**Hand-over note: powered walker for children's rehab**

I visited a group of children's rehabilitation clinics. Their physiotherapists teach walking by kneeling on the floor and moving each leg by hand, which tires two people in ten minutes. They want a pediatric gait rehabilitation walker: a wheeled standing frame that moves the child's legs through a walking pattern while one therapist steers it.

**The child.** 110 to 145 cm tall, up to 50 kg, in shoes up to 240 mm long. Many arrive in a wheelchair. They must get in from behind without being lifted over anything, sit down, and be brought to standing by the machine.

**The step.** Hip at least 10° back and 20° forward, knee bend at least 55°, one full stride in 5 s or less. The feet must stay clear of the floor.

**Loads.** 100 kg rating for the seated user. 1000 N on the two feet together, and 500 N on one foot during a step.

**Size.** It must roll through doors with 800 mm clear width and be no longer than 1.2 m. Nothing may stand above 1.3 m, so that therapist and child see each other. Mass up to 100 kg.

**Use.** Indoors on flat floors, with three hours of training away from a wall socket. Surfaces are wiped between children.

**Safety.** One press must stop everything. If power fails in mid-step, the child must not sink, and staff must be able to free the child by hand. Nothing may move while the machine charges.

**Business.** 200 a year. It is a middle-priced product: clinics compare it with a therapist's wages, not with a hospital robot. The maker builds welded steel rehabilitation equipment. There is no money for injection moulds at this volume, and the assembly team is small, with no experience of building motors or gearboxes.

**Design reasoning**

## What a 50 kg child asks of the machine

Knee to sole is about 0.285 of stature, so 313 to 413 mm. Three load cases size the structure: 1000 N on the seat while it is low, 500 N on one foot plate during a step, and a leg driven against an obstacle at full torque.

Positions below count from the hip axis, which lies 800 mm above the floor. x points forward.

## Feet on plates, and a therapist who pushes

If the feet pushed on the floor, the frame would have to advance exactly with each step, which means driven and controlled wheels. Instead each foot stands on a plate that swings clear of the floor, and the therapist moves the frame. Machine and child weigh about 130 kg. At 3% rolling resistance that is 130 × 9.81 × 0.03 = 38 N, an easy push.

## Standing up without a mast

A sling hoist needs a boom above the head of a 145 cm child, and the limit is 1.3 m. So the seat does the lifting. A narrow pad sits on a bent tube hinged near knee height, on an arm that reaches back between the legs. The pad swings 90°, from nearly level to upright behind the child. All cross members are at the front, so the rear is open, with 586 mm between the rear legs.

The worst lift is at the bottom, with the pad at its top setting. The load is 370 mm behind the hinge and the actuator acts on 70 mm: 1000 × 370 / 70 = 5300 N. A bought 24 V actuator rated 6000 N does it, with about 102 mm of stroke at 9 mm/s, or 11 s. Behind the actuator's lugs the 30 × 30 × 2 seat tube carries 355 N m, about 190 MPa. It is S355.

## Keeping the knee motor off the knee

The obvious leg has a motor at each joint. With the thigh 20° forward and the shank 15°, the foot is 325 sin 20° + 443 sin 15° = 226 mm ahead of the hip. The hip motor would need 113 N m, and the knee motor's cable would flex at every step.

Instead both motors are mounted at the hip: the knee's lies in a housing, and the hip's hangs below it. The knee motor turns a crank on the hip axis, and a flat rod carries its angle down to the knee plate. Crank and plate form a parallelogram, so the knee motor holds the shank's angle to the floor and the two motors share the load:

- Hip, at its forward end: 500 × 0.325 × sin 25° = 69 N m.
- Knee, longest shank tilted 20° forward, load on the shank's line: 500 × 0.443 × sin 20° = 76 N m. With the load at the middle of the foot plate, 37 mm ahead of that line, it is about 92 N m. That is more than the motor gives, so the step program keeps a loaded shank within 10° forward.

One motor size serves all four joints: 200 W, 0.64 N m, with an 80:1 worm gearbox. A further 4:1 comes from spur gears at the hip and a planetary stage at the knee. Output is 0.64 × 80 × 0.40 × 4 × 0.95 = 78 N m at 56°/s. In a 5 s stride the shank needs about 40°/s. The worm's 3° lead angle is below its friction angle of about 4.5°, so at rest it holds without current; shaken, it can creep.

The crank pin stands 31° above square to the thigh. A 65° bend therefore runs from +31° to −34°, and the rod's lever never falls below 53 mm. The greatest rod force is 83 / 0.053 = 1.6 kN, or 16 MPa across an eye of the 20 × 8 bar. The rod stays over 25 mm from thigh and knee boss, so the gap does not close on a finger.

The foot lies 89 mm inboard of the leg, which puts 44.5 N m across the hip. Of the two 6005 bearings, with centres 36.5 mm apart, the inner one takes about 1.5 kN from the foot and up to 1 kN more from the rod's force, against a static rating near 6 kN.

## Fitting 110 to 145 cm

The calf tube slides in the shank and has four settings 50 mm apart, giving 293 to 443 mm from knee to sole. The shin cuff moves 45 mm in height, of which only the upper 11 mm can be used at the shortest calf setting, and 55 mm in reach. The seat pad slides 145 mm, and the forearm rests rise 100 mm in steps of 25. All of these lock by hand.

The thigh link is fixed at 325 mm. A second telescope would need a telescopic knee rod as well, locked to the same length. The price is a hip axis up to about 55 mm off the child's own.

## A frame for saw, laser and bender

With no injection moulds, covers are flat or folded sheet and the frame is bent and sawn tube, welded and powder-coated. Column covers, side plates and the console floor are aluminium to save mass. The M8 bolts that cross columns, rails and console legs pass welded bushes, so the walls are not crushed.

When the child sits down, 1000 N acts at x = −325. With the castors swung forward, the rear wheels touch at x = −286. The tipping moment is 39 N m. The machine's own 800 N, even if centred on the hip axis, holds back 230 N m, so the legs need not use the full 1.2 m. Taking the machine's centre 100 mm ahead of the hip, each castor then carries about 73 kg of its 100 kg rating. The 40 × 20 × 2 rear legs see about 209 N m at the base tube, roughly 155 MPa. They are S355.

Gears are hobbed from C45 with hardened teeth. The aluminium drive plate is bored for both gearboxes in one set-up, which fixes the gear centres. Seat and forearm pads are plywood, moulded foam and vinyl.

## Stopping, holding and letting go

Two latching stop buttons, the power switch and a bridge in the charging socket's cap lie in one series loop. Opening any of them cuts the motor supply and brakes the motors, so the machine cannot move while it charges. A four-step selector limits motor current to suit the child's weight. The lift's limit is capped at 8 A, which is 6000 N, because the top step alone would let it push 7950 N, above the actuator's own rating. Any trip stops all five motors until someone resets it.

A hex key frees each joint by hand. The knee's key enters through a plugged hole at the rear of the housing, and about 15 turns straighten a full bend. A ring on the actuator's rod lowers the seat.

## Bought parts and wiring

Motors with gearboxes, actuator, castors, bearings, touchscreen and the 25.6 V, 30 Ah battery are bought. The battery stands in the right column. Leads drop from the console into the front of each hip housing, and one runs along the lower rail to the actuator. No cable crosses a leg joint. Socket kinds differ in thread or number of poles, so plugs cannot be swapped between kinds.

## Assembly and service

Side frames are joined by the front bow. Each hip unit is built and checked on the bench, then hung on its column with four M8 bolts. Lower legs, forearm rests, push handles, rails, seat and console follow, then battery, covers and belt. For service, six screws free a column cover, and the console floor comes down 200 mm with its leads plugged in.

## Check against the brief

- **Getting in and standing up:** to be tested with children. The rear is open, and the pad comes down to about 360 mm above the floor.
- **Stature:** shank length covered, 293 to 443 mm, but in steps of 50, so the knee can lie up to 25 mm off the child's own. Holes 25 mm apart would halve that; fitting trials have to settle whether they are needed. Thigh length is a compromise. At the lowest setting the forearm pad is 937 mm up, about 80 mm above the elbow of a 110 cm child, because it sits on the hip housing. The knee motor fills that housing almost to its top, so it can't be made lower; a thigh 55 mm shorter would lift the child by as much and leave about 25 mm. Question to the buyer: is the present fit good enough for the smallest children, or are a telescopic thigh and knee rod worth their cost?
- **Width at the hips:** not shown for the largest child. Between the cushions 266 mm is free, of which the belt takes at least 14, and 292 mm between the housings; hips are about 0.191 of stature, 277 mm at 145 cm, and wider on a heavy child. If the cushions don't yield enough, the hip units must move apart.
- **Step:** met. Hip 15° back and 25° forward, knee 65°; the speed allows a stride of about 4 s.
- **Feet clear:** met unloaded, 15 mm at the longest setting. What the leg and frame give under 500 N is to be tested.
- **Seated 100 kg:** lift met by calculation with the load in the middle of the pad, 5300 of 6000 N, but only with the selector at one of its two upper steps; at the lower two the lift trips at 3400 or 4500 N. At the pad's top setting a load 50 mm further back takes all 6000 N, so the actuator's 70 mm lever must grow or the pad's travel shrink. Castors met: 73 of 100 kg each with the user in the middle, and about 77 kg on one of them if the user sits 20 mm to a side, which a 75 kg castor would not bear. They are ordered by height, stem and pedal reach as well, to suit the rear legs and the doors.
- **500 N on one foot:** hip met at the 20° asked for, 500 × 0.325 × sin 20° = 56 N m, or about 62 of 78 with the leg's own weight. At 25° these are 69 and about 76, too close while the worm's efficiency is an estimate, so the step program must keep a loaded thigh within 20° until the drives' output is measured. Knee met forward, but not shown to the rear: at the longest setting it carries, by the same estimate, 500 N at the middle of the plate up to about 15° of forward shank tilt. At 20° that load asks 92 N m, and the limiter trips at 83. The step program therefore holds a loaded shank between 10° forward, which asks 500 × (0.443 sin 10° + 0.037) = 57 N m, and 23° back, which asks 500 × (0.443 sin 23° − 0.034) = 70 N m before the shank's own weight. Unless the measured output covers both, the rear limit must be drawn in. This shortens the step a little.
- **1000 N on both feet:** to be tested.
- **Doors:** met, about 703 mm rolling straight and 782 mm with both brake pedals swung outward.
- **Length and height:** met, 1008 mm, and 1150 mm with the rests fully up.
- **Mass:** met as drawn, 82 of 100 kg; the brakes, longer housings and force sensors have still to be added in.
- **Three hours:** to be tested. 768 Wh allows 256 W on average.
- **One-press stop:** met. Run-on of up to about 3.4° is an estimate to be tested.
- **No sinking:** missed. The worms' hold under vibration is to be tested, and a shaken worm can creep, so each leg drive also needs a spring-applied brake with a hand release, which adds length and mass. Only 15 mm is free ahead of the knee motor, so the knee's brake must go on the rear end of its worm, and the housing must grow to the rear.
- **Freeing by hand:** to be checked again with the brakes. A closed brake blocks the hex key, so its release must stay open by itself while the key turns, and no brake may cover a key's socket.
- **No motion while charging:** met by design.
- **Wiping:** met by design. Plain fabric and hook-and-loop tape would hold dirt, so the cuffs, straps, belt and hip cushions are made of coated cloth and webbing, and the foot straps close with cam buckles. How well the buckles grip coated webbing is to be tested.
- **Assembly:** met by design. Motors come with their gearboxes, and the drive plate's bores set the one gear pair that the team fits.
- **Price:** not costed. Parts and hours have to be priced before release, and set against a therapist's wages.

One hazard and one trade-off remain. The limiter reads motor current, not force, so it drifts with worm efficiency. Each leg drive needs a force sensor that trips it as well; where that sits has to be worked out, but it must be on the fixed side of the hip, so that its cable crosses no leg joint. There is no slip clutch, because one would let a standing child's knee fold.

## Leg drives not yet fit for a child

The model that follows has neither the leg drives' brakes, with the longer housing that the knee's brake needs, nor their force sensors. Both hold up the walker's release, and so does the buyer's answer, which may change the thighs and knee rods.

design.py (build123d, millimetres) builds the pieces and their assembly, and ends with product, the parts list, where each made piece names the folder of its shop programs. Its other words: bodies: what moves as one, the first standing still; joins: how the copies of a body hold; joints: a tree, each at 0 in the pose drawn; stops: copies that meet at the end of a range; loops: pins that close a linkage; couples: gears, screws, belts and cables; rolls: how it runs on the floor; cables: drawn only; order: each copy with the way it comes from, and how far; show: about six seconds of the product at work; along: threaded on before the wire is fixed; bends: pressed aside as the other moves; carries: the load of its use; yearly: how many are made in a year; spec: the ratings, loads, sizes and flows of such a product; drives: what moves each axis; tools: tool points with their payload. Part 1 of 5:

FILE: design.py
"""Child-size powered gait trainer. +x is forward (the console), +y the child's left."""
import math
from functools import cache

from build123d import *


SIDES = (1, -1)  # left, right
X, Y, Z = Vector(1, 0, 0), Vector(0, 1, 0), Vector(0, 0, 1)
ON_BASE = (Align.CENTER, Align.CENTER, Align.MIN)
CLEAR = {3: 3.4, 4: 4.5, 5: 5.5, 6: 6.6, 8: 9, 10: 10.5}  # clearance holes, ISO 273
WALL, TUBE_R = 2, 3  # wall and corner of all rectangular tubes
LEAD = 0.5  # lead-in chamfer
SKIN = 1.5  # cover sheets
BUSH_D, BUSH_WALL = {6: 10, 8: 12}, 1.5  # by bolt: tube welded through a hollow section, and dressed flush, so that the section is not crushed
BUSH_HOLE = {bolt: d + 0.2 for bolt, d in BUSH_D.items()}
RIVET_NUT = {4: (6, 9), 5: (7, 10)}  # by thread: hole, length as set
SEAT_FIT = 0.02  # a bearing's seat is so much under size, N7


def polar(r, angle):
    return r * math.cos(math.radians(angle)), r * math.sin(math.radians(angle))


# Base
SIDE_Y = 313  # middle of each side frame
BASE_W, BASE_H, BASE_Z, BASE_X = 50, 30, 121, (-25, 502)
BASE_TOP = BASE_Z + BASE_H / 2
LEG_W, LEG_H, LEG_X = 40, 20, (-342, 80)
LEG_Z = BASE_TOP - WALL - LEG_H / 2
LEG_SCREWS = [(-12, -9), (-12, 9)]
NUT_BAR = (105, 32, 8)
LEG_HEEL, LEG_HEEL_X = (20, BASE_W - 2 * WALL - 1, BASE_H - 2 * WALL - LEG_H - 0.5), 65
LEG_PLUG = (50, 35, 15)
CASTOR_X, CASTOR_TRAIL, WHEEL_D, WHEEL_W = -310, 24, 75, 26
BOW_W, BOW_H, BOW_R, BOW_X = 45, 25, 70, (430, 620)
BOW_PATH = [BOW_X[1] - BOW_W / 2 - BOW_R - BOW_X[0], (90, BOW_R), 2 * (SIDE_Y - BOW_R), (90, BOW_R), BOW_X[1] - BOW_W / 2 - BOW_R - BOW_X[0]]
FORK_T, FORK_TOP, FORK_BOLTS, AXLE_X = 3, (462, 502), (472, 490), 461
FORK_W = BASE_W + 1  # inside: room for the tube's tolerance and both coats
FORK_SIDE = [(FORK_TOP[0], BASE_TOP + FORK_T), (FORK_TOP[0], 104), (432, 104), (432, 38), (447, 24), (478, 24), (495, 42), (495, 100), (FORK_TOP[1], 108), (FORK_TOP[1], BASE_TOP + FORK_T)]

# Columns
HOOP_W, HOOP_D, HOOP_R, COLUMN_X, COLUMN_TOP = 50, 25, 40, (8, 244), 920
HOOP_LEGS = (COLUMN_X[0] + HOOP_D / 2, COLUMN_X[1] - HOOP_D / 2)
HOOP_KNEE = COLUMN_TOP - HOOP_D / 2 - HOOP_R
HOOP_PATH = [HOOP_KNEE - BASE_TOP, (-90, HOOP_R), HOOP_LEGS[1] - HOOP_LEGS[0] - 2 * HOOP_R, (-90, HOOP_R), HOOP_KNEE - BASE_TOP]
COLUMN_IN, COLUMN_OUT = SIDE_Y - HOOP_W / 2, SIDE_Y + HOOP_W / 2
COLUMN_MID, COLUMN_GAP = sum(COLUMN_X) / 2, COLUMN_X[1] - COLUMN_X[0] - 2 * HOOP_D
PANEL_SCREWS = [(x, z) for z in (153, 525) for x in HOOP_LEGS]
COVER_SCREWS = PANEL_SCREWS + [(x + way * polar(HOOP_R, 55)[0], HOOP_KNEE + polar(HOOP_R, 55)[1]) for x, way in ((HOOP_LEGS[0] + HOOP_R, -1), (HOOP_LEGS[1] - HOOP_R, 1))]
COVER_INSET = 2
CLIP_AT, CLIP_DROP, BATTERY_CABLE = (HOOP_LEGS[1], 660), 13, 8  # holds the battery's cable
WEB_T, WEB_Z = 4, (705, 828)
BRACE_X, BRACE_SLOPE, BRACE_R = 366, 20, 45
BRACE_PATH = [118, (90 - BRACE_SLOPE, BRACE_R), 104]
ROUND_D, ROUND_WALL = 25, 2  # handles and grips
LOOP_Z, LOOP_OUT, LOOP_R = (709, 857), 60, 42
LOOP_PATH = [LOOP_OUT - LOOP_R, (-90, LOOP_R), LOOP_Z[1] - LOOP_Z[0] - 2 * LOOP_R, (-90, LOOP_R), LOOP_OUT - LOOP_R]
TRAY_Z, TRAY_W, TRAY_DEEP, GLAND_X = (141, 537), 182, 47, 60
BATTERY = (164, 49.5, TRAY_Z[1] - TRAY_Z[0] - 2 * SKIN - 0.5)
BATTERY_X, BATTERY_PADS = COLUMN_X[0] + HOOP_D + 0.5 + BATTERY[0] / 2, (220, 380)  # against the rear leg, away from the rail bolts

# Front rails
RAIL, RAIL_R, RAIL_FRONT, RAIL_Z = 35, 65, 395, (482, 563)
RAIL_PLATE_T, RAIL_BOLTS = 5, (448, 522.5, 597)
RAIL_START = COLUMN_X[1] + RAIL_PLATE_T
RAIL_PATH = [RAIL_FRONT - RAIL / 2 - RAIL_R - RAIL_START, (90, RAIL_R), 2 * (SIDE_Y - RAIL_R), (90, RAIL_R), RAIL_FRONT - RAIL / 2 - RAIL_R - RAIL_START]
RAIL_POST_W = 45
BRACKET_SCREWS = [(y, dz) for y in (-28, 28) for dz in (-8, 8)]

# Seat: its tube is drawn square about the pivot and leans forward when up
PIVOT, SEAT_LEAN, SEAT_SWING = (45, 442), 10, 90  # swung further, the pad at its lowest setting would meet the calves
SEAT_TUBE, SEAT_R, SEAT_BACK, SEAT_TOP, SEAT_NOSE = 30, 80, 187, 404, 18
SEAT_PATH = [SEAT_NOSE + SEAT_BACK - SEAT_R, (-90, SEAT_R), SEAT_TOP - SEAT_R]
KNOB_UP, PAD_TRAVEL, SLOT_W = 254, (-45, 100), 8.4
SLEEVE_T, SLEEVE_L, SLEEVE_PLAY, SLEEVE_FOOT = 3, 90, 0.6, 12
SEAT_PLATE, SEAT_PAD = (236, 112, 3), (290, 156, 41)
SEAT_SCREWS = [(u, v) for u in (-102, 102) for v in (-43, 43)]
SEAT_NUT, LINER = (40, 25, 8), (40, 24, 1)
LUG_T, LUG_PIN = 5, (-62, -44)
BRACKET_T, BRACKET_W, BRACKET_Z = 8, 80, (418, 584)
ARM_X = (PIVOT[0] + 27, RAIL_FRONT - RAIL - BRACKET_T)
STRUT, STRUT_SLOPE, STRUT_Z = 30, 32, 558
LIFT_FOOT = (385, 385)  # the actuator's rear eye, so far forward that its motor hangs beyond the cuffs' swing
SEAT_BOSS = (22, 16, 30.6)  # outside, bore, length
PIVOT_D, EYE_D, PIN_GRIP, EYE_GRIP = 12, 10, RAIL + 2 * LUG_T + 0.3, SEAT_TUBE + 2 * LUG_T + 0.3


def lug_pin(down):
    """Where the actuator's rod eye lies when the seat has swung down by so many degrees."""
    x, z = polar(math.hypot(*LUG_PIN), math.degrees(math.atan2(LUG_PIN[1], LUG_PIN[0])) - SEAT_LEAN + down)
    return Vector(PIVOT[0] + x, 0, PIVOT[1] + z)


LIFT_EYE = Vector(LIFT_FOOT[0], 0, LIFT_FOOT[1])
LIFT_L = (lug_pin(0) - LIFT_EYE).length
LIFT_WAY = (lug_pin(0) - LIFT_EYE).normalized()
LIFT_STROKE = LIFT_L - (lug_pin(SEAT_SWING) - LIFT_EYE).length
LIFT_WALK = (lug_pin(SEAT_LEAN) - LIFT_EYE).length - LIFT_L  # for walking the pad stands plumb, 81 behind the hip axis
LIFT_MOTOR, LIFT_LEAD, LIFT_RATIO = (32, -20), 4, 22  # worm axis from the rear eye

# Legs: x from the hip or the knee, z from the floor or from these joints, y from the middle of the machine
HIP_Z, THIGH, LEG_Y = 800, 325, 202
KNEE_Z = HIP_Z - THIGH
HIP_RANGE, KNEE_RANGE = (-15, 25), (0, 65)
THIGH_W, LINK_D, SHANK_W = 40, 25, 45
HUB_D, HUB_SPIGOT, HUB_Y = 60, 56, (181.5, 230)
KNEE_D, KNEE_L, KNEE_PIN = 35, 42.6, 12
HIP_BEARING, END_BEARING = (25, 47, 12, 32), (20, 42, 12, 27)  # 6005, 6004: bore, outside, width, inner ring
KNEE_BUSH = (16, 18, 17, 24, 1)  # bore, outside, length, flange, its thickness
ROD_AT, ROD_W, ROD_T, ROD_EYE = (55, 33), 20, 8, 26  # the same arm at the crank and at the knee: the rod stays over 25 from thigh and boss
CRANK_R, CRANK_ANGLE = math.hypot(*ROD_AT), math.degrees(math.atan2(ROD_AT[1], ROD_AT[0]))
ROD_PIN, ROD_BUSH, ROD_COLLAR = 12, 14, 18
CHEEK_T, CHEEK_BOLTS = 6, (-37, -60)
FIT_D, FIT_BUSH = 8, (12, 2.5)  # fitted bolts and dowels, and the tube that is welded in and reamed for them
FIT_HOLE = FIT_BUSH[0] + 0.2
CHEEK_FACE = LEG_Y - SHANK_W / 2
PIN_COLLAR = LEG_Y - ROD_T / 2 - 0.15 - CHEEK_FACE
SHANK_Z, SOLE_Z = (181, 452), 132
SHANK_SLIT = (7, 3, 60)  # ahead of the middle, width, length
CALF_W, CALF_D, CALF_TOP, CALF_PIN_Z, CALF_STEP = 40, 20, 355, 195, 50
CALF_HOLE, CALF_FORK = 7, 50
CALF_RANGE = (-2 * CALF_STEP, CALF_STEP)  # four settings
CUFF_Z, CUFF_TRAVEL, CUFF_Y, CUFF_FRONT = 370, 45, 98.5, 90
SLIDE_T, SLIDE_H, SLIDE_R, SHELL_T, SHELL_H, SHELL_WING = 5, 60, 7.5, 2, 76, 45
CUFF_T, CUFF_H, CUFF_FLAT, CUFF_R, CUFF_SIDE, CUFF_WRAP = 5, 140, 26, 48, 34, 80
CUFF_NUT, CUFF_SPACER, CUFF_STUD = (6, 35, 20), (20, 25, 70), 35
CUFF_REACH, SHIN = 55, 45  # the pad's face is set from 90 to 35 before the knee axis; a child's shin lies 40 to 45 before the knee's centre
REACH_KNOB_X, REACH_PIN_X, SLIDE_HEEL = 90, 65, 45  # knob, guide pin and rear end of the slide's leg
CUFF_RIVETS, CUFF_STRAP_START = (22, 36), 10  # degrees round each wing of the shell
FOOT_Y, FOOT_W, FOOT_X, FOOT_T, FOOT_WING = 113, 98, (-66, 140), 3, 52
TOE_UP = 7  # at the longest setting heel and toe of a 240 shoe clear the floor by 15
FOOT_SCREWS = [(x, y) for x in (-8, 42) for y in (-32, 32)]
FOOT_ARM_T, ARM_PLAY, CALF_END = 8, 0.2, 115  # the calf tube passes through the arm, and ends below it
WEBBING = 2
FOOT_STRAPS, STRAP_W = [(10, 30, 80), (68, 20, 0)], 50  # heel and instep: x and height of the fixing, the lean to the rear
RIVET_OFF = 12  # two rivets hold a strap's end, and two its ring
FOOT_RIVETS = [(x + polar(way * RIVET_OFF, lean)[0], z + polar(way * RIVET_OFF, lean)[1]) for x, z, lean in FOOT_STRAPS for way in SIDES]

# Hip units, from the hip axis
HOUSING_X, HOUSING_Y, HOUSING_Z, HOUSING_R, HOUSING_T = (-66, 222), (146, 283), (-95, 90), 18, 2
HOUSING_MID = sum(HOUSING_Y) / 2
SIDE_PLATE_T, RIM_T, RIM_W = COLUMN_IN - HOUSING_Y[1], 5, 14
HOUSING_SCREWS = [(-57, 36), (-57, -64), (3, 81), (213, 50), (213, -20)]
DRIVE_PLATE_T, DRIVE_PLATE_Y, BEARING_PLATE_Y = 8, 235, 153.5
HIP, KNEE = 0, 1  # sizes of the two gear motors stand in pairs
BOX_W, BOX_HUB, BOX_KEY, PILOT_H, WORM_RATIO, PLANET_RATIO = 40, 33, 32, 3, 80, 4
BOX_R, BOX_BORE, PILOT_D, WORM_OFF = (40, 48), (16, 25), (40, 55), (35, 50)
BOX_SCREWS = ([polar(32, a) for a in range(45, 360, 90)], [polar(40, a) for a in range(0, 360, 60)])
MOTOR_D, MOTOR_L, MOTOR_X, CAN_X = 63, 125, (55, 52), (63, 80)  # from the output: where flange or planetary stage, and where the can begins
BOX_Y = DRIVE_PLATE_Y + DRIVE_PLATE_T + BOX_W / 2
MODULE, GEAR_TEETH, PINION_TEETH, BACKLASH = 2, 88, 22, 0.1
TOOTH = 360 / GEAR_TEETH
MESH = -5.5 * TOOTH  # the pinion stands in a gap of the hip gear
PINION_AT = polar(MODULE * (GEAR_TEETH + PINION_TEETH) / 2, MESH)
OUTPUTS = (PINION_AT, (0, 0))
GEAR_T, PINION_T, GEAR_SPAN, GEAR_BOLTS, GEAR_DOWEL = 8, 12, (-105, -13.5 * TOOTH, -0.5 * TOOTH), (-41, -56), -73
GEAR_LUG, STOP_SLEEVE = (114, 16, 74), (20, 15)  # angle, width and reach of the lug that stops the hip on two sleeved pillars
STOP_PILLARS = [polar(r, GEAR_LUG[0] + end + way * (1 + math.degrees(math.asin((GEAR_LUG[1] + STOP_SLEEVE[0]) / 2 / r)))) for r, end, way in zip((72, 57), HIP_RANGE, (-1, 1))]
KNEE_STOP_T, KNEE_STOP_Y, KNEE_STOP_RIM, KNEE_BUFFER = 6, 184, 8, (22, 12)
CRANK_T, END_WASHER = 10, (32, 3)
SHAFT_Y, SHAFT_END, COLLAR_D = 150, 282.5, (24, 31)
SHORT_PILLARS, LONG_PILLARS = [(60, 8), (48, -75), (195, -75), (195, 2)], [*STOP_PILLARS, (104, 8)]  # the long ones stand 90 and more above the guard's slot
PILLAR_D, PILLAR_SPIGOT = 16, (12, 5)
PILLAR_SEAT = (16.5, 1.5)  # counterbore for a short pillar on one face of the drive plate, and for its screw's head, which the hip gear passes, on the other
SENSORS = [polar(70, -100), polar(40, CRANK_ANGLE)]  # home switches of hip and knee
GUARD_SLOT, GUARD_SCREWS, BRUSH = (85, 151), (-30, 92, 190), (59, 1.5)  # the slot ends 25 beyond the swing of thigh and rod
SHROUD_Y, SHROUD_FLANGE, SHROUD_END, SHROUD_GAP = 10, 17, (140, -8), 2  # off the leg's middle, flange, front top corner, gap to the teeth
GUARD_Z, GUARD_Y = HOUSING_Z[0] + SKIN, DRIVE_PLATE_Y + DRIVE_PLATE_T / 2
GUARD_SPOTS = [(x, GUARD_Y) for x in GUARD_SCREWS] + [(GUARD_SCREWS[0], BEARING_PLATE_Y + END_BEARING[2] / 2)]
GROMMET_OFF, GROMMET_Z, GROMMET_HOLE = 42, -45, 35  # the hole passes the hip's plug beside the knee's lead
KEY_HOLE, RELEASE_X = 10, -58  # a hex key goes in from the rear to the knee worm's end, and straightens a full bend in 15 turns

# Forearm rests
REST_X, REST_Y, REST_W, REST_T, REST_H, REST_STEP = (-75, 211), 210, 126, 5, (42, 59), (40, 102)
REST_Z = HIP_Z + HOUSING_Z[1]
GRIP_X, GRIP_D, HEIGHT = 235, 31, 1050
REST_SCREWS = [(x, y) for x in (-40, 150) for y in (-35, 35)]
POST, POST_X, POST_L, GUIDE, GUIDE_L, REST_TRAVEL = 25, 191, 178, 30, 100, 100
REST_PIN_Z, REST_PITCH, REST_HOLE, PIN_BLOCK, STAY_T = 62, 25, 7.2, (14, 25, 20), 4
REST_STUD, REST_POINT = (10, 21), (7, 5)  # the knob's thread up to its shoulder, and the dog point beyond
POST_AT = POST_X + (POST - GUIDE) / 2 + WALL  # the knob presses the post against the guide's rear wall
BOARD_T, VINYL, PAD_EDGE = 9, 1, 8  # plywood and cover of all pads
WELT_D, WELT_OFF, SEAT_SEAM = 2, 0.8, 10  # piping in the covers' seams, its middle off the cover, and its place on the seat's back

# Trunk belt and hip cushions
CUSHION, CUSHION_AT = (272, 164, 13), (79, 794)
BLADDER, HOSE, HOSE_AT = (256, 132, 9), (6, 4, 48), (106, 5.5)  # hose: outside, bore, length; its place along the cushion and off the wall
BELT_T, BELT_Y, BELT_R, BELT_X, BELT_Z = 5, 125, 70, (15, 135), (705, 880)
BELT_W, BELT_MID, BELT_SEAM = 50, sum(BELT_Z) / 2, 45
FLAP_X, FLAP_W, FLAP_R, FLAP_Z = -2, 160, 30, (725, 872)  # the back pad, drawn up to the raised seat
STRIP, STRIP_Y = (120, 38), 42
BELT_BUCKLE_Y, BELT_CORNER, BELT_FOLD, BELT_TAIL = 97, 18, 5, 150  # let out, the belt closes round a pelvis 200 deep
HANGER_X, HANGER_Y, HANGER_W = 43, BELT_Y + WEBBING / 2, 38
TAB_T, TAB_GAP, TAB_PRONG, TAB_TAIL = 5, HANGER_W + 2, 16, 24
TAB_W, TAB_SCREWS = TAB_GAP + 2 * TAB_PRONG, [(way * (TAB_GAP + TAB_PRONG) / 2, (TAB_PRONG - TAB_T) / 2) for way in SIDES]
TAB_Z = REST_Z - HOUSING_T - TAB_T / 2

# Console: u up its slope from the screen's middle, w square to its top
CONSOLE_AT, CONSOLE_SLOPE, CONSOLE_T, CONSOLE_H = (343, 889), 28, 2, 50
CONSOLE_FRONT, CONSOLE_CORNER, CONSOLE_KNEE = 75, 70, 40
CONSOLE_REAR = (COLUMN_X[1] - CONSOLE_AT[0]) / math.cos(math.radians(CONSOLE_SLOPE))
CONSOLE = Location((CONSOLE_AT[0], 0, CONSOLE_AT[1]), (0, -CONSOLE_SLOPE, 0))
CONSOLE_LEG, LEG_FOOT, LEG_MITRE, CONSOLE_BOLTS = 45, 672, 35, (718, 760)
LEG_HEAD = CONSOLE_AT[1] - CONSOLE_H / math.cos(math.radians(CONSOLE_SLOPE)) + (COLUMN_X[1] + CONSOLE_LEG / 2 - CONSOLE_AT[0]) * math.tan(math.radians(CONSOLE_SLOPE))
FLOOR_W = -CONSOLE_H + SKIN
FLOOR_POSTS, FLOOR_POST_D = [(-45, y) for y in (-300, 300)] + [(62, y) for y in (-150, 150)] + [(-76, y) for y in (-150, 150)], 10
SCREEN, SCREEN_VIEW = (100, 165), (86, 154)
STOPS, STOP_HOLE, ROCKER_AT, ROCKER = [(25, s * 243) for s in SIDES], 19, (-48, -243), (22, 30)
SOCKETS = {  # sides, place, thread and poles: no two kinds share both thread and poles, so no plug fits another's socket
    "Battery": ((-1,), (-5, 270), 28, 4), "Lift": ((1,), (-5, 270), 16, 6), "Hip": (SIDES, (-5, 222), 24, 6), "Knee": (SIDES, (-5, 178), 20, 6),
    "Home": (SIDES, (42, 275), 12, 4), "Handset": ((1,), (42, 198), 12, 5), "Charger": ((-1,), (42, 198), 16, 4),
}
SOCKET_SPOTS = [(u, s * y, d) for sides, (u, y), d, _ in SOCKETS.values() for s in sides]
PCB, PCB_U, STANDOFF = (116, 250, 1.6), -5, 8
PCB_SCREWS = [(u, y) for u in (-53, 53) for y in (-120, 0, 120)]
HEADERS, HEADER_Y = {"power": -38, "hip": -16, "knee": 6, "stop": 23, "home": 33, "handset": 43}, 110  # along both ends of the board
SCREEN_HEADER, ROCKER_HEADER, SELECTOR_HEADER = (20, 0), (-52, -108), (43, -103)
SELECTOR_AT, SELECTOR, SELECTOR_LUG, SELECTOR_STEPS = (38, -150), (26, 20, 10, 6), 9.5, (135, 165, 195, 225)  # in the floor: body, its depth, bush and shaft; its peg; the knob's four ways
HANDSET, HANDSET_AT = (46, 150, 14), (200, 400)  # on the left cover
HANDLE_Z, HANDLE_RISE, HANDLE_R, HANDLE_L, HANDLE_END, STUB_L, FOAM_D = 862, 33, 50, 208, 131, 58, 33
HANDLE_PATH = [HANDLE_L - STUB_L - HANDLE_R, (90, HANDLE_R), SIDE_Y - HANDLE_END - HANDLE_R - 2]
FLANGE, FLANGE_SCREWS = (48, 40, 4), [(y, z) for y in (-18, 18) for z in (-13, 1)]


# Shapes that many pieces share

def walk(start, heading, moves, left=0.0):
    """Edges of a plane path: a number runs straight on, (angle, radius) bends left (+) or right. left: a parallel at that distance."""
    here, edges = Vector(*start), []
    for move in moves:
        way, side = Vector(*polar(1, heading)), Vector(*polar(1, heading + 90))
        if isinstance(move, tuple):
            angle, radius = move
            centre = here + side * math.copysign(radius, angle)
            spots = [centre + (here + side * left - centre).rotate(Axis.Z, angle * f) for f in (0, 0.5, 1)]
            edges.append(Edge.make_three_point_arc(*spots))
            here, heading = centre + (here - centre).rotate(Axis.Z, angle), heading + angle
        else:
            edges.append(Edge.make_line(here + side * left, here + side * left + way * move))
            here += way * move
    return edges


def band(start, heading, moves, thickness):
    """The section of a bent sheet, about its middle line."""
    a, b = (walk(start, heading, moves, way * thickness / 2) for way in (1, -1))
    return Face(Wire([*a, *b, Edge.make_line(a[0] @ 0, b[0] @ 0), Edge.make_line(a[-1] @ 1, b[-1] @ 1)]))


def box_section(w, h):
    with BuildSketch() as section:
        RectangleRounded(w, h, TUBE_R)
        RectangleRounded(w - 2 * WALL, h - 2 * WALL, TUBE_R - WALL, mode=Mode.SUBTRACT)
    return section.sketch


def round_section(d=ROUND_D, wall=ROUND_WALL):
    with BuildSketch() as section:
        Circle(d / 2)
        Circle(d / 2 - wall, mode=Mode.SUBTRACT)
    return section.sketch


def bend_tube(section, plane, start, heading, moves):
    """Sweeps a section along a path in the plane; the section's x lies in that plane."""
    first = Plane(plane.from_local_coords(start), x_dir=plane.from_local_coords(polar(1, heading + 90)) - plane.origin, z_dir=plane.from_local_coords(polar(1, heading)) - plane.origin)
    sweep(first * section, plane * Wire(walk(start, heading, moves)))


def drill(spots, way, d, depth):
    """Holes that start at the spots and go that way."""
    with Locations(*[Plane(spot, z_dir=way) for spot in spots]):
        Cylinder(d / 2, depth, align=ON_BASE, mode=Mode.SUBTRACT)


def holes(spots, d):
    """Holes in the sketch that is being drawn."""
    with Locations(*spots):
        Circle(d / 2, mode=Mode.SUBTRACT)


def outline(corners, radius):
    """A polygon with round corners; a third number gives a corner its own radius."""
    with BuildSketch() as shape:
        Polygon(*[c[:2] for c in corners], align=None)
        for c in corners:
            if r := c[2] if len(c) > 2 else radius:
                fillet(shape.vertices().sort_by_distance((c[0], c[1], 0))[0], r)
    face = shape.sketch.face()
    return face if face.normal_at().Z > 0 else -face


def turn(profile, mode=Mode.ADD):
    """Revolves (radius, z) corners about Z."""
    revolve(Face(Wire.make_polygon([(r, 0, z) for r, z in profile])), Axis.Z, mode=mode)


def ring(outside, bore, length, lead=0.0):
    """The profile of a sleeve, with chamfers at both ends."""
    a, b = bore / 2, outside / 2
    if not lead:
        return [(a, 0), (b, 0), (b, length), (a, length)]
    return [(a + lead, 0), (b - lead, 0), (b, lead), (b, length - lead), (b - lead, length), (a + lead, length), (a, length - lead), (a, lead)]


def spur_gear(teeth, beyond=0):
    """Involute teeth of 20 degrees, one of them on +X, drawn so far beyond their tips."""
    pitch, pressure = MODULE * teeth / 2, math.radians(20)
    base, root, tip = pitch * math.cos(pressure), pitch - 1.25 * MODULE, pitch + MODULE + beyond

    def half(r):
        roll = math.acos(min(base / r, 1))
        return math.degrees((math.pi * MODULE / 2 - BACKLASH) / (2 * pitch) + math.tan(pressure) - pressure - math.tan(roll) + roll)

    edges, step = [], 360 / teeth
    for middle in (k * step for k in range(teeth)):
        edges += [Edge.make_three_point_arc(*[polar(r, middle + way * half(r)) for r in (root, pitch, tip)]) for way in (-1, 1)]
        edges.append(Edge.make_three_point_arc(*[polar(tip, middle + way * half(tip)) for way in (-1, 0, 1)]))
        edges.append(Edge.make_three_point_arc(*[polar(root, middle + a) for a in (half(root), step / 2, step - half(root))]))
    return Face(Wire(edges))


KEYS = {16: (5, 3, 2.3, 5), 25: (8, 4, 3.3, 7)}  # DIN 6885 by shaft: width, depth in the shaft, depth in the hub, height


def keyed_bore(d):
    """Takes a bore with its keyway, toward +X, out of the sketch."""
    width, _, deep, _ = KEYS[d]
    Circle(d / 2, mode=Mode.SUBTRACT)
    Rectangle(d / 2 + deep, width, align=(Align.MIN, Align.CENTER), mode=Mode.SUBTRACT)


def key_seat(d, z, length):
    """A keyseat on the +X side of a shaft."""
    width, deep, *_ = KEYS[d]
    with BuildSketch(Plane((d / 2 - deep, 0, z), x_dir=Z, z_dir=X)) as seat:
        SlotOverall(length, width)
    extrude(seat.sketch, d / 2, mode=Mode.SUBTRACT)


# Base and columns

def make_base_tube():
    with BuildPart() as part:
        extrude(Plane.YZ.offset(BASE_X[0]) * box_section(BASE_W, BASE_H), BASE_X[1] - BASE_X[0])
        drill([(x, y, BASE_H / 2) for x, y in LEG_SCREWS], -Z, CLEAR[8], 2 * WALL)
        drill([(x, -BASE_W / 2, 0) for x in FORK_BOLTS], Y, CLEAR[6], BASE_W)
    return part.part


def make_rear_leg():
    with BuildPart() as part:
        extrude(Plane.YZ.offset(LEG_X[0]) * box_section(LEG_W, LEG_H), LEG_X[1] - LEG_X[0])
        drill([(x, y, LEG_H / 2) for x, y in LEG_SCREWS], -Z, CLEAR[8], 2 * WALL)
        drill([(CASTOR_X, 0, -LEG_H / 2)], Z, CLEAR[10], 2 * WALL)
    return part.part


def make_leg_plug():
    """Closes the leg's end and takes the castor's stem."""
    length, w, h = LEG_PLUG
    with BuildPart() as part:
        Box(length, w, h, align=(Align.MIN, Align.CENTER, Align.MIN))
        drill([(CASTOR_X - LEG_X[0], 0, h)], -Z, 10, h)
    return part.part


def make_nut_bar():
    length, w, h = NUT_BAR
    with BuildPart() as part:
        Box(length, w, h, align=(Align.MAX, Align.CENTER, Align.MAX))
        drill([(x - LEG_X[1], y, 0) for x, y in LEG_SCREWS], -Z, 8, h)
    return part.part


def make_leg_heel():
    """Under the leg's inner end: it bears on the base tube's floor, so that the screws carry no bending."""
    with BuildPart() as part:
        Box(*LEG_HEEL, align=(Align.CENTER, Align.CENTER, Align.MAX))
    return part.part


def make_front_bow():
    with BuildPart() as part:
        bend_tube(box_section(BOW_W, BOW_H), Plane.XY, (0, -SIDE_Y), 0, BOW_PATH)
        for s in SIDES:
            drill([(x - BOW_X[0], s * (SIDE_Y + BOW_W / 2), 0) for x in FORK_BOLTS], -s * Y, CLEAR[6], BOW_W)
    return part.part


def make_fork_cheek():
    """The origin is on the axle."""
    with BuildPart() as part:
        with BuildSketch():
            add(outline([(x - AXLE_X, z - WHEEL_D / 2) for x, z in FORK_SIDE], 3))
            holes([(0, 0)], 8.2)
            holes([(x - AXLE_X, BASE_Z - WHEEL_D / 2) for x in FORK_BOLTS], CLEAR[6])
        extrude(amount=FORK_T / 2, both=True)
    return part.part


def make_fork_bridge():
    """Joins the cheeks, and lies on the base tube."""
    with BuildPart() as part:
        Box(FORK_TOP[1] - FORK_TOP[0], FORK_W, FORK_T, align=ON_BASE)
    return part.part


def make_column_hoop():
    """Drilled through both faces, so that it serves left and right."""
    with BuildPart() as part:
        bend_tube(box_section(HOOP_D, HOOP_W), Plane.XZ, (HOOP_LEGS[0], 0), 90, HOOP_PATH)
        drill([(x, -HOOP_W / 2, z - BASE_TOP) for x, z in [*COVER_SCREWS, (CLIP_AT[0], CLIP_AT[1] - CLIP_DROP)]], Y, RIVET_NUT[4][0], HOOP_W)
        drill([(COLUMN_X[1], 0, z - BASE_TOP) for z in RAIL_BOLTS + CONSOLE_BOLTS], -X, BUSH_HOLE[8], HOOP_D)
        drill([(COLUMN_X[1], y, HANDLE_Z + z - BASE_TOP) for y, z in FLANGE_SCREWS], -X, RIVET_NUT[5][0], 2 * WALL)
    return part.part


def crush_bush(bolt, length):
    with BuildPart() as part:
        extrude(round_section(BUSH_D[bolt], BUSH_WALL), length)
    return part.part


def make_column_bush():
    return crush_bush(8, HOOP_D)


def make_rail_bush():
    return crush_bush(8, RAIL)


def make_console_bush():
    return crush_bush(8, CONSOLE_LEG)


def make_thigh_bush():
    return crush_bush(6, THIGH_W)


def fitted_bush(length):
    with BuildPart() as part:
        extrude(round_section(FIT_BUSH[0], (FIT_BUSH[0] - FIT_D) / 2), length)
    return part.part


def make_dowel_bush():
    return fitted_bush(THIGH_W)


def make_shank_bush():
    return fitted_bush(SHANK_W)


def motor_window(height):
    """Takes the room for the knee motor's can out of a sketch."""
    first, last = MOTOR_X[KNEE] - 2, CAN_X[KNEE] + MOTOR_L + 2
    with Locations(((first + last) / 2, WORM_OFF[KNEE])):
        RectangleRounded(last - first, height, 3, mode=Mode.SUBTRACT)


def service_window():
    """Lets a hand reach the pinion's shaft from the column."""
    with Locations((COLUMN_MID - 4, PINION_AT[1])):
        RectangleRounded(106, 64, 15, mode=Mode.SUBTRACT)


def make_column_web():
    """Welded into the hoop; the hip unit is bolted to it."""
    with BuildPart() as part:
        with BuildSketch():
            with Locations((COLUMN_MID, sum(WEB_Z) / 2 - HIP_Z)):
                RectangleRounded(COLUMN_GAP, WEB_Z[1] - WEB_Z[0], 2)
            service_window()
            holes(SHORT_PILLARS, CLEAR[8])
            with Locations((COLUMN_X[1] - HOOP_D, HOUSING_SCREWS[-1][1])):
                SlotOverall(26, 14, mode=Mode.SUBTRACT)  # clears a screw's head
        extrude(amount=WEB_T / 2, both=True)
    return part.part


def make_column_cover():
    x0, x1, top, r = COLUMN_X[0] + COVER_INSET, COLUMN_X[1] - COVER_INSET, COLUMN_TOP - COVER_INSET, HOOP_R + HOOP_D / 2 - COVER_INSET
    with BuildPart() as part:
        with BuildSketch():
            add(outline([(x0, BASE_TOP), (x1, BASE_TOP), (x1, top, r), (x0, top, r)], 2))
            holes(COVER_SCREWS, CLEAR[4])
        extrude(amount=SKIN / 2, both=True)
    return part.part


def make_brace():
    with BuildPart() as part:
        bend_tube(box_section(HOOP_D, HOOP_W), Plane.XZ, (0, 0), 90, BRACE_PATH)
        split(bisect_by=Plane.YZ.offset(COLUMN_X[1] - BRACE_X))
    return part.part


def make_loop_handle():
    with BuildPart() as part:
        bend_tube(round_section(), Plane.XZ, (0, 0), 180, LOOP_PATH)
    return part.part


def make_battery_tray():
    """The right column's inner panel; its flanges are the battery's shelf and lid."""
    height, r = TRAY_Z[1] - TRAY_Z[0], 1.5 * SKIN
    flange, ear = TRAY_DEEP - r, 2 * SKIN + 2
    with BuildPart() as part:
        extrude(Plane.YZ * band((SKIN / 2 - TRAY_DEEP, SKIN / 2), 0, [flange, (90, r), height - SKIN - 2 * r, (90, r), flange], SKIN), TRAY_W / 2, both=True)
        with BuildSketch(Plane.XZ):
            with Locations((0, height / 2)):
                RectangleRounded(COLUMN_X[1] - COLUMN_X[0] - 2 * COVER_INSET, height - 2 * ear, 3)
            holes([(x - COLUMN_MID, z - TRAY_Z[0]) for x, z in PANEL_SCREWS], CLEAR[4])
        extrude(amount=-SKIN)
        with BuildSketch(Plane.XY.offset(height)):
            with Locations((GLAND_X, -HOOP_W)):
                SlotCenterToCenter(HOOP_W, 20, rotation=90)  # the battery slides out with its cable
        extrude(amount=-SKIN, mode=Mode.SUBTRACT)
    return part.part


def make_rail():
    with BuildPart() as part:
        bend_tube(box_section(RAIL, RAIL), Plane.XY, (0, -SIDE_Y), 0, RAIL_PATH)
        drill([(RAIL_FRONT - RAIL_START, y, z) for y, z in BRACKET_SCREWS], -X, BUSH_HOLE[8], RAIL)
    return part.part


def make_rail_post():
    with BuildPart() as part:
        extrude(box_section(RAIL, RAIL_POST_W), RAIL_Z[1] - RAIL_Z[0] - RAIL)
    return part.part


def make_rail_plate():
    with BuildPart() as part:
        with BuildSketch():
            RectangleRounded(HOOP_W - 4, RAIL_BOLTS[2] - RAIL_BOLTS[0] + 26, 8)
            holes([(0, z - RAIL_BOLTS[1]) for z in RAIL_BOLTS], CLEAR[8])
            holes([(0, z - RAIL_BOLTS[1]) for z in RAIL_Z], 6)  # vents
        extrude(amount=RAIL_PLATE_T)
    return part.part


# Seat

def make_bracket_plate():
    with BuildPart() as part:
        with BuildSketch():
            with Locations((0, sum(BRACKET_Z) / 2 - PIVOT[1])):
                RectangleRounded(BRACKET_W, BRACKET_Z[1] - BRACKET_Z[0], 6)
            holes([(y, z + dz - PIVOT[1]) for z in RAIL_Z for y, dz in BRACKET_SCREWS], 8)
            holes([(0, STRUT_Z - PIVOT[1])], 8.5)  # vent
        extrude(amount=BRACKET_T)
    return part.part


def make_seat_arm():
    with BuildPart() as part:
        extrude(Plane.YZ * box_section(RAIL, RAIL), ARM_X[1] - ARM_X[0])
    return part.part


STRUT_L = (STRUT_Z - PIVOT[1] - RAIL / 2) / math.sin(math.radians(STRUT_SLOPE))


def make_seat_strut():
    """Its foot, at x = 0, is mitred to the arm, and its head to the bracket plate."""
    with BuildPart() as part:
        extrude(Plane.YZ.offset(-STRUT) * box_section(STRUT, STRUT), STRUT_L + 2 * STRUT)
        split(bisect_by=Plane((0, 0, 0), z_dir=Z.rotate(Axis.Y, STRUT_SLOPE)))
        split(bisect_by=Plane((STRUT_L, 0, 0), z_dir=-X.rotate(Axis.Y, STRUT_SLOPE)))
    return part.part


def make_pivot_cheek():
    with BuildPart() as part:
        with BuildSketch():
            Circle(RAIL / 2 - 4)
            add(outline([(0, -RAIL / 2 + 4, 0), (70, -RAIL / 2 + 4), (70, RAIL / 2 - 4), (0, RAIL / 2 - 4, 0)], 4))
            holes([(0, 0)], PIVOT_D + 0.2)
        extrude(amount=LUG_T / 2, both=True)
    return part.part


def make_lift_lug():
    """Stands on the bracket plate's front, in line with the arm's side, and takes the actuator's rear eye."""
    back, low, top = ARM_X[1] + BRACKET_T - LIFT_FOOT[0], PIVOT[1] - 21 - LIFT_FOOT[1], PIVOT[1] + 19 - LIFT_FOOT[1]
    with BuildPart() as part:
        with BuildSketch():
            add(outline([(-14, -14, 13), (14, -14, 13), (14, low + 14, 20), (back + 14, top, 10), (back, top, 0), (back, low, 0), (-14, low - 10, 8)], 0))
            holes([(0, 0)], EYE_D + 0.2)
        extrude(amount=LUG_T / 2, both=True)
    return part.part


def make_seat_tube():
    with BuildPart() as part:
        bend_tube(box_section(SEAT_TUBE, SEAT_TUBE), Plane.XZ, (SEAT_NOSE, 0), 180, SEAT_PATH)
        drill([(0, -SEAT_TUBE / 2, 0)], Y, SEAT_BOSS[0], SEAT_TUBE)
        with BuildSketch(Plane((-SEAT_BACK - SEAT_TUBE / 2, 0, KNOB_UP + sum(PAD_TRAVEL) / 2), x_dir=Z, z_dir=X)):
            SlotOverall(PAD_TRAVEL[1] - PAD_TRAVEL[0] + 8, SLOT_W)
        extrude(amount=2 * WALL, mode=Mode.SUBTRACT)
    return part.part


SEAT_BOSS_PROFILE = ring(SEAT_BOSS[0] - 0.1, *SEAT_BOSS[1:], 0.3)


def make_seat_boss():
    with BuildPart() as part:
        turn(SEAT_BOSS_PROFILE)
    return part.part


def make_seat_lug():
    with BuildPart() as part:
        with BuildSketch():
            add(outline([(-22, -14, 10), (22, -14, 10), (26, -LUG_PIN[1] - 7), (-26, -LUG_PIN[1] - 7)], 3))
            holes([(0, 0)], EYE_D + 0.2)
        extrude(amount=LUG_T / 2, both=True)
    return part.part


CLIPS = {10: (8, 16, 1), 12: (9, 18.5, 1.1)}  # DIN 6799 by pin: groove, outside, thickness


def pin_profile(d, grip=PIN_GRIP):
    """A headed pin with a groove for its clip; z = 0 is under the head."""
    r, groove, width = d / 2 - 0.03, CLIPS[d][0] / 2, 1.3
    end = grip + width + 3
    return [(0, -3), (d / 2 + 3 - LEAD, -3), (d / 2 + 3, -3 + LEAD), (d / 2 + 3, 0), (r, 0), (r, grip), (groove, grip), (groove, grip + width), (r, grip + width), (r, end - 1), (r - 1, end), (0, end)]


def make_pivot_pin():
    with BuildPart() as part:
        turn(pin_profile(PIVOT_D))
    return part.part


def make_lift_pin():
    with BuildPart() as part:
        turn(pin_profile(EYE_D))
    return part.part


def make_eye_pin():
    with BuildPart() as part:
        turn(pin_profile(EYE_D, EYE_GRIP))
    return part.part


def make_seat_sleeve():
    """A hat section round the seat tube; the origin is on the tube's axis at the knob."""
    r, side, back, foot = 1.5 * SLEEVE_T, (SEAT_TUBE + SLEEVE_PLAY + SLEEVE_T) / 2, (SEAT_TUBE + SLEEVE_T) / 2, SEAT_TUBE / 2 + SLEEVE_PLAY - SLEEVE_T / 2
    leg = back + foot - 2 * r
    with BuildPart() as part:
        extrude(band((foot, -side - r - SLEEVE_FOOT), 90, [SLEEVE_FOOT, (90, r), leg, (-90, r), 2 * (side - r), (-90, r), leg, (90, r), SLEEVE_FOOT], SLEEVE_T), SLEEVE_L / 2, both=True)
        drill([(0, 0, 0)], -X, SLOT_W, SEAT_TUBE)
    return part.part


def make_seat_liner():
    """Friction facing on the nut, inside the tube."""
    with BuildPart() as part:
        with BuildSketch():
            RectangleRounded(*LINER[:2], 2)
            holes([(0, 0)], SLOT_W)
        extrude(amount=LINER[2])
    return part.part


def make_seat_plate():
    with BuildPart() as part:
        with BuildSketch():
            RectangleRounded(*SEAT_PLATE[:2], 8)
            holes(SEAT_SCREWS, CLEAR[5])
        extrude(amount=SEAT_PLATE[2])
    return part.part


def make_seat_nut():
    with BuildPart() as part:
        Box(*SEAT_NUT, align=ON_BASE)
        drill([(0, 0, SEAT_NUT[2])], -Z, 8, SEAT_NUT[2])
    return part.part


# Pads: plywood, moulded foam and a vinyl cover

T_NUT = (6.5, 17, 1.2)  # barrel, flange, its thickness
SEAT_CORNER, REST_CORNER, PAD_DRAFT = 24, 16, 2
REST_L, REST_MID = REST_X[1] - REST_X[0], sum(REST_X) / 2
REST_NUTS = [(x - REST_MID, y) for x, y in REST_SCREWS]


def drafted_block(length, width, height, corner, inset):
    with BuildSketch() as plan:
        RectangleRounded(length - 2 * inset, width - 2 * inset, corner - inset)
    extrude(plan.sketch, height, taper=PAD_DRAFT)


@cache
def seat_form(inset):
    length, width, height = SEAT_PAD
    with BuildPart() as form:
        drafted_block(length, width, height - inset, SEAT_CORNER, inset)
        fillet(form.edges().group_by(Axis.Z)[-1], PAD_EDGE + 2 - inset)
    return form.part


def rest_block(inset):
    """Low under the elbow, with a swell up to the wrist."""
    rise, run = REST_H[1] - REST_H[0], REST_STEP[1] - REST_STEP[0]
    angle = 2 * math.degrees(math.atan(rise / run))
    radius = run / 2 / math.sin(math.radians(angle))
    top = walk((REST_STEP[0] - REST_MID - REST_L, REST_H[0]), 0, [REST_L, (angle, radius), (-angle, radius), REST_L], -inset)
    ends = [top[-1] @ 1, top[-1] @ 1 + Y * REST_H[1], top[0] @ 0 + Y * REST_H[1], top[0] @ 0]
    with BuildPart() as form:
        drafted_block(REST_L, REST_W, REST_H[1] + 5, REST_CORNER, inset)
        extrude(Plane.XZ * Face(Wire([*top, *Wire.make_polygon(ends, close=False).edges()])), REST_W, both=True, mode=Mode.SUBTRACT)
    return form.part


def top_edges(block):
    tops = [f for f in block.faces() if f.normal_at().Z > 0.5]
    return [e for f in tops for e in f.edges() if sum(e in g.edges() for g in tops) == 1]


@cache
def rest_form(inset):
    with BuildPart() as form:
        add(rest_block(inset))
        fillet(top_edges(form), PAD_EDGE - inset)
    return form.part


def pad_board(length, width, corner, nuts):
    inset = VINYL + BOARD_T * math.tan(math.radians(PAD_DRAFT))
    with BuildPart() as part:
        with BuildSketch():
            RectangleRounded(length - 2 * inset, width - 2 * inset, corner - inset)
            holes(nuts, T_NUT[0])
        extrude(amount=BOARD_T)
    return part.part


def pad_foam(form, nuts):
    with BuildPart() as part:
        add(form(VINYL))
        split(bisect_by=Plane.XY.offset(BOARD_T))
        drill([(x, y, BOARD_T) for x, y in nuts], Z, T_NUT[1] + 1, 2.5)  # room for the T-nuts
    return part.part


def pad_cover(form):
    with BuildPart() as part:
        add(form(0))
        add(form(VINYL), mode=Mode.SUBTRACT)
    return part.part


def make_seat_board():
    return pad_board(*SEAT_PAD[:2], SEAT_CORNER, SEAT_SCREWS)


def make_seat_foam():
    return pad_foam(seat_form, SEAT_SCREWS)


def make_seat_cover():
    return pad_cover(seat_form)


def make_seat_backing():
    with BuildPart() as part:
        with BuildSketch():
            RectangleRounded(*SEAT_PAD[:2], SEAT_CORNER)
            holes(SEAT_SCREWS, CLEAR[5])
        extrude(amount=-VINYL)
    return part.part


def make_rest_board():
    return pad_board(REST_L, REST_W, REST_CORNER, REST_NUTS)


def make_rest_foam():
    return pad_foam(rest_form, REST_NUTS)


def make_rest_cover():
    return pad_cover(rest_form)


def make_rest_plate():
    with BuildPart() as part:
        with BuildSketch():
            RectangleRounded(REST_L - 12, REST_W - 8, 12)
            with Locations((GRIP_X - REST_MID - 25, 0)):
                SlotCenterToCenter(50, 46)
            holes([(GRIP_X - REST_MID, 0)], 6)  # vent
        extrude(amount=REST_T)
        with Locations(*[Plane((x, y, 0), z_dir=-Z) for x, y in REST_NUTS]):
            CounterSinkHole(CLEAR[5] / 2, 11.2 / 2, REST_T, 90)
    return part.part


def make_rest_post():
    with BuildPart() as part:
        extrude(box_section(POST, POST), POST_L)
        top = POST_L - HOUSING_Z[1] + REST_PIN_Z - (REST_HOLE - REST_POINT[0]) / 2
        drill([(POST / 2, 0, top - setting) for setting in range(0, REST_TRAVEL + 1, REST_PITCH)], -X, REST_HOLE, 2 * WALL)
    return part.part


GRIP_L = HEIGHT - REST_Z - REST_T


def make_grip_tube():
    with BuildPart() as part:
        extrude(round_section(), GRIP_L - 3)
    return part.part


# Hip housings

def housing_outline(inset, bottom=HOUSING_Z[0]):
    (x0, x1), top, r = HOUSING_X, HOUSING_Z[1] - inset, max(HOUSING_R - inset, 3)
    return outline([(x0 + inset, bottom), (x1 - inset, bottom), (x1 - inset, top, r), (x0 + inset, top, r)], 1)


def make_housing_wrap(s):
    r, length, height = HOUSING_R - HOUSING_T / 2, HOUSING_X[1] - HOUSING_X[0], HOUSING_Z[1] - HOUSING_Z[0]
    with BuildPart() as part:
        section = band((HOUSING_X[0] + HOUSING_T / 2, HOUSING_Z[0]), 90, [height - HOUSING_R, (-90, r), length - 2 * HOUSING_R, (-90, r), height - HOUSING_R], HOUSING_T)
        extrude(Plane.XZ * section, (HOUSING_Y[1] - HOUSING_Y[0]) / 2, both=True)
        with BuildSketch(Plane.XY.offset(HOUSING_Z[1])):
            with Locations((POST_X, 0)):
                RectangleRounded(GUIDE - 3, GUIDE - 3, 2)
        extrude(amount=-HOUSING_T, mode=Mode.SUBTRACT)
        drill([(HOUSING_X[1], way * GROMMET_OFF, GROMMET_Z) for way in SIDES], -X, GROMMET_HOLE, HOUSING_T)
        drill([(HOUSING_X[0], s * (BOX_Y - HOUSING_MID), WORM_OFF[KNEE])], X, KEY_HOLE, HOUSING_T)
        drill([(HOUSING_X[1], 0, REST_PIN_Z)], -X, CLEAR[REST_STUD[0]], HOUSING_T)
    return part.part


def make_housing_wall():
    with BuildPart() as part:
        with BuildSketch():
            add(housing_outline(HOUSING_T))
            with Locations((HANGER_X, HOUSING_Z[1] - HOUSING_T)):
                Rectangle(TAB_W + 0.4, 2 * TAB_T, mode=Mode.SUBTRACT)
        extrude(amount=SKIN / 2, both=True)
    return part.part


def make_housing_rim():
    with BuildPart() as part:
        with BuildSketch():
            add(housing_outline(HOUSING_T))
            add(housing_outline(HOUSING_T + RIM_W, HOUSING_Z[0] - RIM_W), mode=Mode.SUBTRACT)
            motor_window(MOTOR_D - 5)
            holes(HOUSING_SCREWS, 5)
        extrude(amount=RIM_T / 2, both=True)
    return part.part


def make_post_guide():
    with BuildPart() as part:
        extrude(box_section(GUIDE, GUIDE), -GUIDE_L)
        drill([(GUIDE / 2, 0, REST_PIN_Z - HOUSING_Z[1] + HOUSING_T)], -X, CLEAR[REST_STUD[0]], 2 * WALL)
    return part.part


def make_guide_stay():
    """Ties the guide's foot to the housing's inner and front walls."""
    with BuildPart() as part:
        Box(HOUSING_X[1] - HOUSING_T - POST_X + GUIDE / 2, HOUSING_MID - GUIDE / 2 - HOUSING_Y[0] - SKIN, STAY_T, align=(Align.MAX, Align.MIN, Align.CENTER))
    return part.part


def make_pin_block():
    with BuildPart() as part:
        Box(*PIN_BLOCK, align=(Align.MIN, Align.CENTER, Align.CENTER))
        drill([(0, 0, 0)], X, REST_STUD[0], PIN_BLOCK[0])
    return part.part


def make_belt_tab():
    """A beam under the housing's top, from its wall to its rim. Its fork carries the belt bar on y = 0."""
    half, tail, neck, end = TAB_W / 2, TAB_TAIL / 2, HOUSING_Y[0] - HANGER_Y + 8, HOUSING_Y[1] - RIM_T - HANGER_Y
    right = [(TAB_GAP / 2, 1.5 * TAB_T, 2), (TAB_GAP / 2, -TAB_T / 2, 1), (half, -TAB_T / 2, 4), (half, neck, 4), (tail, neck + 20, 10), (tail, end, 1)]
    with BuildPart() as part:
        with BuildSketch():
            add(outline(right + [(-x, y, r) for x, y, r in right[::-1]], 0))
            holes(TAB_SCREWS, 5)
        extrude(amount=TAB_T / 2, both=True)
    return part.part


def make_belt_bar():
    """Goes through the hanger's sewn loop and is screwed across the tab's fork, which closes the slot.."""
    right = [(TAB_W / 2, -TAB_T / 2, 4), (TAB_W / 2, TAB_PRONG - TAB_T / 2, 4), (TAB_GAP / 2, TAB_PRONG - TAB_T / 2, 4), (TAB_GAP / 2, TAB_T / 2, 1)]
    with BuildPart() as part:
        with BuildSketch():
            add(outline(right + [(-x, y, r) for x, y, r in right[::-1]], 0))
            holes(TAB_SCREWS, CLEAR[5])
        extrude(amount=TAB_T / 2, both=True)
    return part.part

# Hip units

def make_side_plate():
    with BuildPart() as part:
        with BuildSketch():
            add(housing_outline(0))
            motor_window(MOTOR_D - 11)
            service_window()
            holes(SHORT_PILLARS, CLEAR[8])
            holes(HOUSING_SCREWS, CLEAR[5])
        extrude(amount=SIDE_PLATE_T / 2, both=True)
    return part.part


GUARD_TAP_DEEP, GUARD_DRILL_DEEP = 8, 11


def guard_holes(places):
    """M3 in a plate's lower edge."""
    drill([(x, GUARD_Z, 0) for x in places], Y, 3, GUARD_TAP_DEEP)
    drill([(x, GUARD_Z, 0) for x in places], Y, 2.5, GUARD_DRILL_DEEP)


def make_drive_plate():
    """Its bores take the pilots of both gearboxes, which sets the gears' centre distance, and the spigots of the long pillars."""
    step = MOTOR_X[KNEE] - 2
    with BuildPart() as part:
        with BuildSketch():
            add(outline([(-62, GUARD_Z), (207, GUARD_Z), (207, 23), (step, 23), (step, 60), (22, 82), (-4, 82), (-62, 36)], 8))
            with Locations((178, -38)):
                RectangleRounded(40, 34, 8, mode=Mode.SUBTRACT)
            for (x, z), pilot, spots in zip(OUTPUTS, PILOT_D, BOX_SCREWS):
                holes([(x, z)], pilot + SEAT_FIT)
                holes([(x + dx, z + dz) for dx, dz in spots], CLEAR[6])
            holes(SHORT_PILLARS, CLEAR[8])
            holes(LONG_PILLARS, PILLAR_SPIGOT[0])
        extrude(amount=DRIVE_PLATE_T / 2, both=True)
        for s in SIDES:
            drill([(x, z, s * DRIVE_PLATE_T / 2) for x, z in SHORT_PILLARS], -s * Z, *PILLAR_SEAT)
        guard_holes(GUARD_SCREWS)
    return part.part


def make_gear_guard():
    """Closes the housing under the gears."""
    (thigh, rod), wide, slim = GUARD_SLOT, THIGH_W / 2 + 3, ROD_T / 2 + 3
    x0, x1 = HOUSING_X[0] + HOUSING_T + 0.5, HOUSING_X[1] - HOUSING_T - 0.5
    y0, y1 = HOUSING_Y[0] + SKIN + 0.5 - LEG_Y, GUARD_Y + 4.5 - LEG_Y
    half = [(x0 - 10, wide), (thigh, wide), (thigh, slim), (rod, slim)]
    with BuildPart() as part:
        with BuildSketch():
            add(outline([(x0, y0), (x1, y0), (x1, y1), (x0, y1)], 3))
            add(outline(half + [(x, -y) for x, y in half[::-1]], 3), mode=Mode.SUBTRACT)
            holes([(x, y - LEG_Y) for x, y in GUARD_SPOTS], CLEAR[3])
            holes([(PINION_AT[0] + WORM_OFF[HIP], BOX_Y - LEG_Y)], MOTOR_D + 2)  # passes the hip motor
        extrude(amount=SKIN / 2, both=True)
    return part.part


def make_shroud(s):
    """Stands on the guard between slot and pinion."""
    lean, r, clear = HIP_RANGE[1], 1.5 * SKIN, MODULE * (GEAR_TEETH + 2) / 2 + SHROUD_GAP
    ahead, down = Vector(polar(1, lean)), Vector(polar(1, lean - 90))
    flange = Vector(PINION_AT).dot(ahead) - MODULE * (PINION_TEETH + 2) / 2 - SHROUD_GAP - SKIN / 2
    root = [((flange + r - z * ahead.Y) / ahead.X, z) for z in (GUARD_Z, SHROUD_END[1])]
    with BuildPart() as part:
        with BuildSketch():
            add(outline([root[0], (SHROUD_END[0], GUARD_Z), (*SHROUD_END, 10), root[1]], 0))
            Circle(CRANK_R + ROD_EYE / 2, mode=Mode.SUBTRACT)  # passes the crank pin's nut
        extrude(amount=SKIN / 2, both=True)
        section = band((flange + r, 0), 180, [(90 * s, r), SHROUD_FLANGE - SKIN / 2 - r], SKIN)
        top, foot = math.sqrt(clear ** 2 - (flange - SKIN) ** 2) + 1, Vector(root[0]).dot(down) - SKIN
        extrude(Plane(down * top, x_dir=ahead, z_dir=down) * section, foot - top, dir=down)
    return part.part


END_SEAT = END_BEARING[1] + SEAT_FIT  # the gearbox locates the crank shaft, so this bearing floats: H7


def make_bearing_plate():
    half, r = END_BEARING[2] / 2, END_SEAT / 2
    with BuildPart() as part:
        with BuildSketch():
            add(outline([(-44, GUARD_Z), (0, GUARD_Z), (24, -26, 20), (117, -4), (117, 20), (52, 40, 20), (18, 82), (-2, 82), (-62, 28), (-62, 0, 20)], 8))
            holes([(0, 0)], END_SEAT)
            holes(LONG_PILLARS, PILLAR_SPIGOT[0])
            holes(SENSORS, 8)
        extrude(amount=half, both=True)
        for s in SIDES:
            turn([(0, s * half), (r + LEAD, s * half), (r, s * (half - LEAD)), (0, s * (half - LEAD))], Mode.SUBTRACT)
        guard_holes(GUARD_SCREWS[:1])
    return part.part


SHORT_PILLAR_L, LONG_PILLAR_L, PILLAR_TAP = BOX_W + PILLAR_SEAT[1], DRIVE_PLATE_Y - BEARING_PLATE_Y - END_BEARING[2], 8


def pillar_profile(length):
    r = PILLAR_D / 2
    return [(PILLAR_TAP / 2, 0), (r - LEAD, 0), (r, LEAD), (r, length - LEAD), (r - LEAD, length), (PILLAR_TAP / 2, length)]


def make_short_pillar():
    with BuildPart() as part:
        turn(pillar_profile(SHORT_PILLAR_L))
    return part.part


LONG_TAP_DEEP, LONG_DRILL_DEEP = 21, 27
PILLAR_END = [(PILLAR_SPIGOT[0] / 2 - 0.01 - LEAD, -PILLAR_SPIGOT[1]), (PILLAR_SPIGOT[0] / 2 - 0.01, LEAD - PILLAR_SPIGOT[1]), (PILLAR_SPIGOT[0] / 2 - 0.01, 0), (PILLAR_D / 2 - LEAD, 0), (PILLAR_D / 2, LEAD)]


def make_long_pillar():
    """z = 0 is its inner shoulder."""
    ends = (-PILLAR_SPIGOT[1], LONG_PILLAR_L + PILLAR_SPIGOT[1])
    with BuildPart() as part:
        turn([(0, ends[0]), *PILLAR_END, *[(r, LONG_PILLAR_L - z) for r, z in PILLAR_END[::-1]], (0, ends[1])])
        for z, way in zip(ends, (Z, -Z)):
            drill([(0, 0, z)], way, PILLAR_TAP, LONG_TAP_DEEP)
            drill([(0, 0, z)], way, 6.8, LONG_DRILL_DEEP)
    return part.part


CIRCLIPS = {16: (15.2, 2.2, 1), 20: (19, 2.6, 1.2)}  # DIN 471 by shaft: groove, width at the back, thickness
CLIP_GROOVE = 1.3
WHEEL_Y = (BOX_Y - BOX_HUB / 2, BOX_Y + BOX_HUB / 2)
CRANK_Y, PINION_Y = CHEEK_FACE - CRANK_T / 2, HUB_Y[1] - PINION_T / 2
CRANK_END = WHEEL_Y[1] - 0.5  # short of the worm wheel's face: the end washer clamps wheel, ring, bearings and spacer against the collar
END_TAP, END_MOUTH, END_SINK = (6, 19, 24), 7.2, (8, 13.5)  # thread, tapped and drilled depth; the centre's mouth; the washer's hole and countersink


def shaft_profile(*corners):
    """Corners by radius and y; z = 0 is the gearbox's middle."""
    return [(r, y - BOX_Y) for r, y in [(0, corners[0][1]), *corners, (0, corners[-1][1])]]
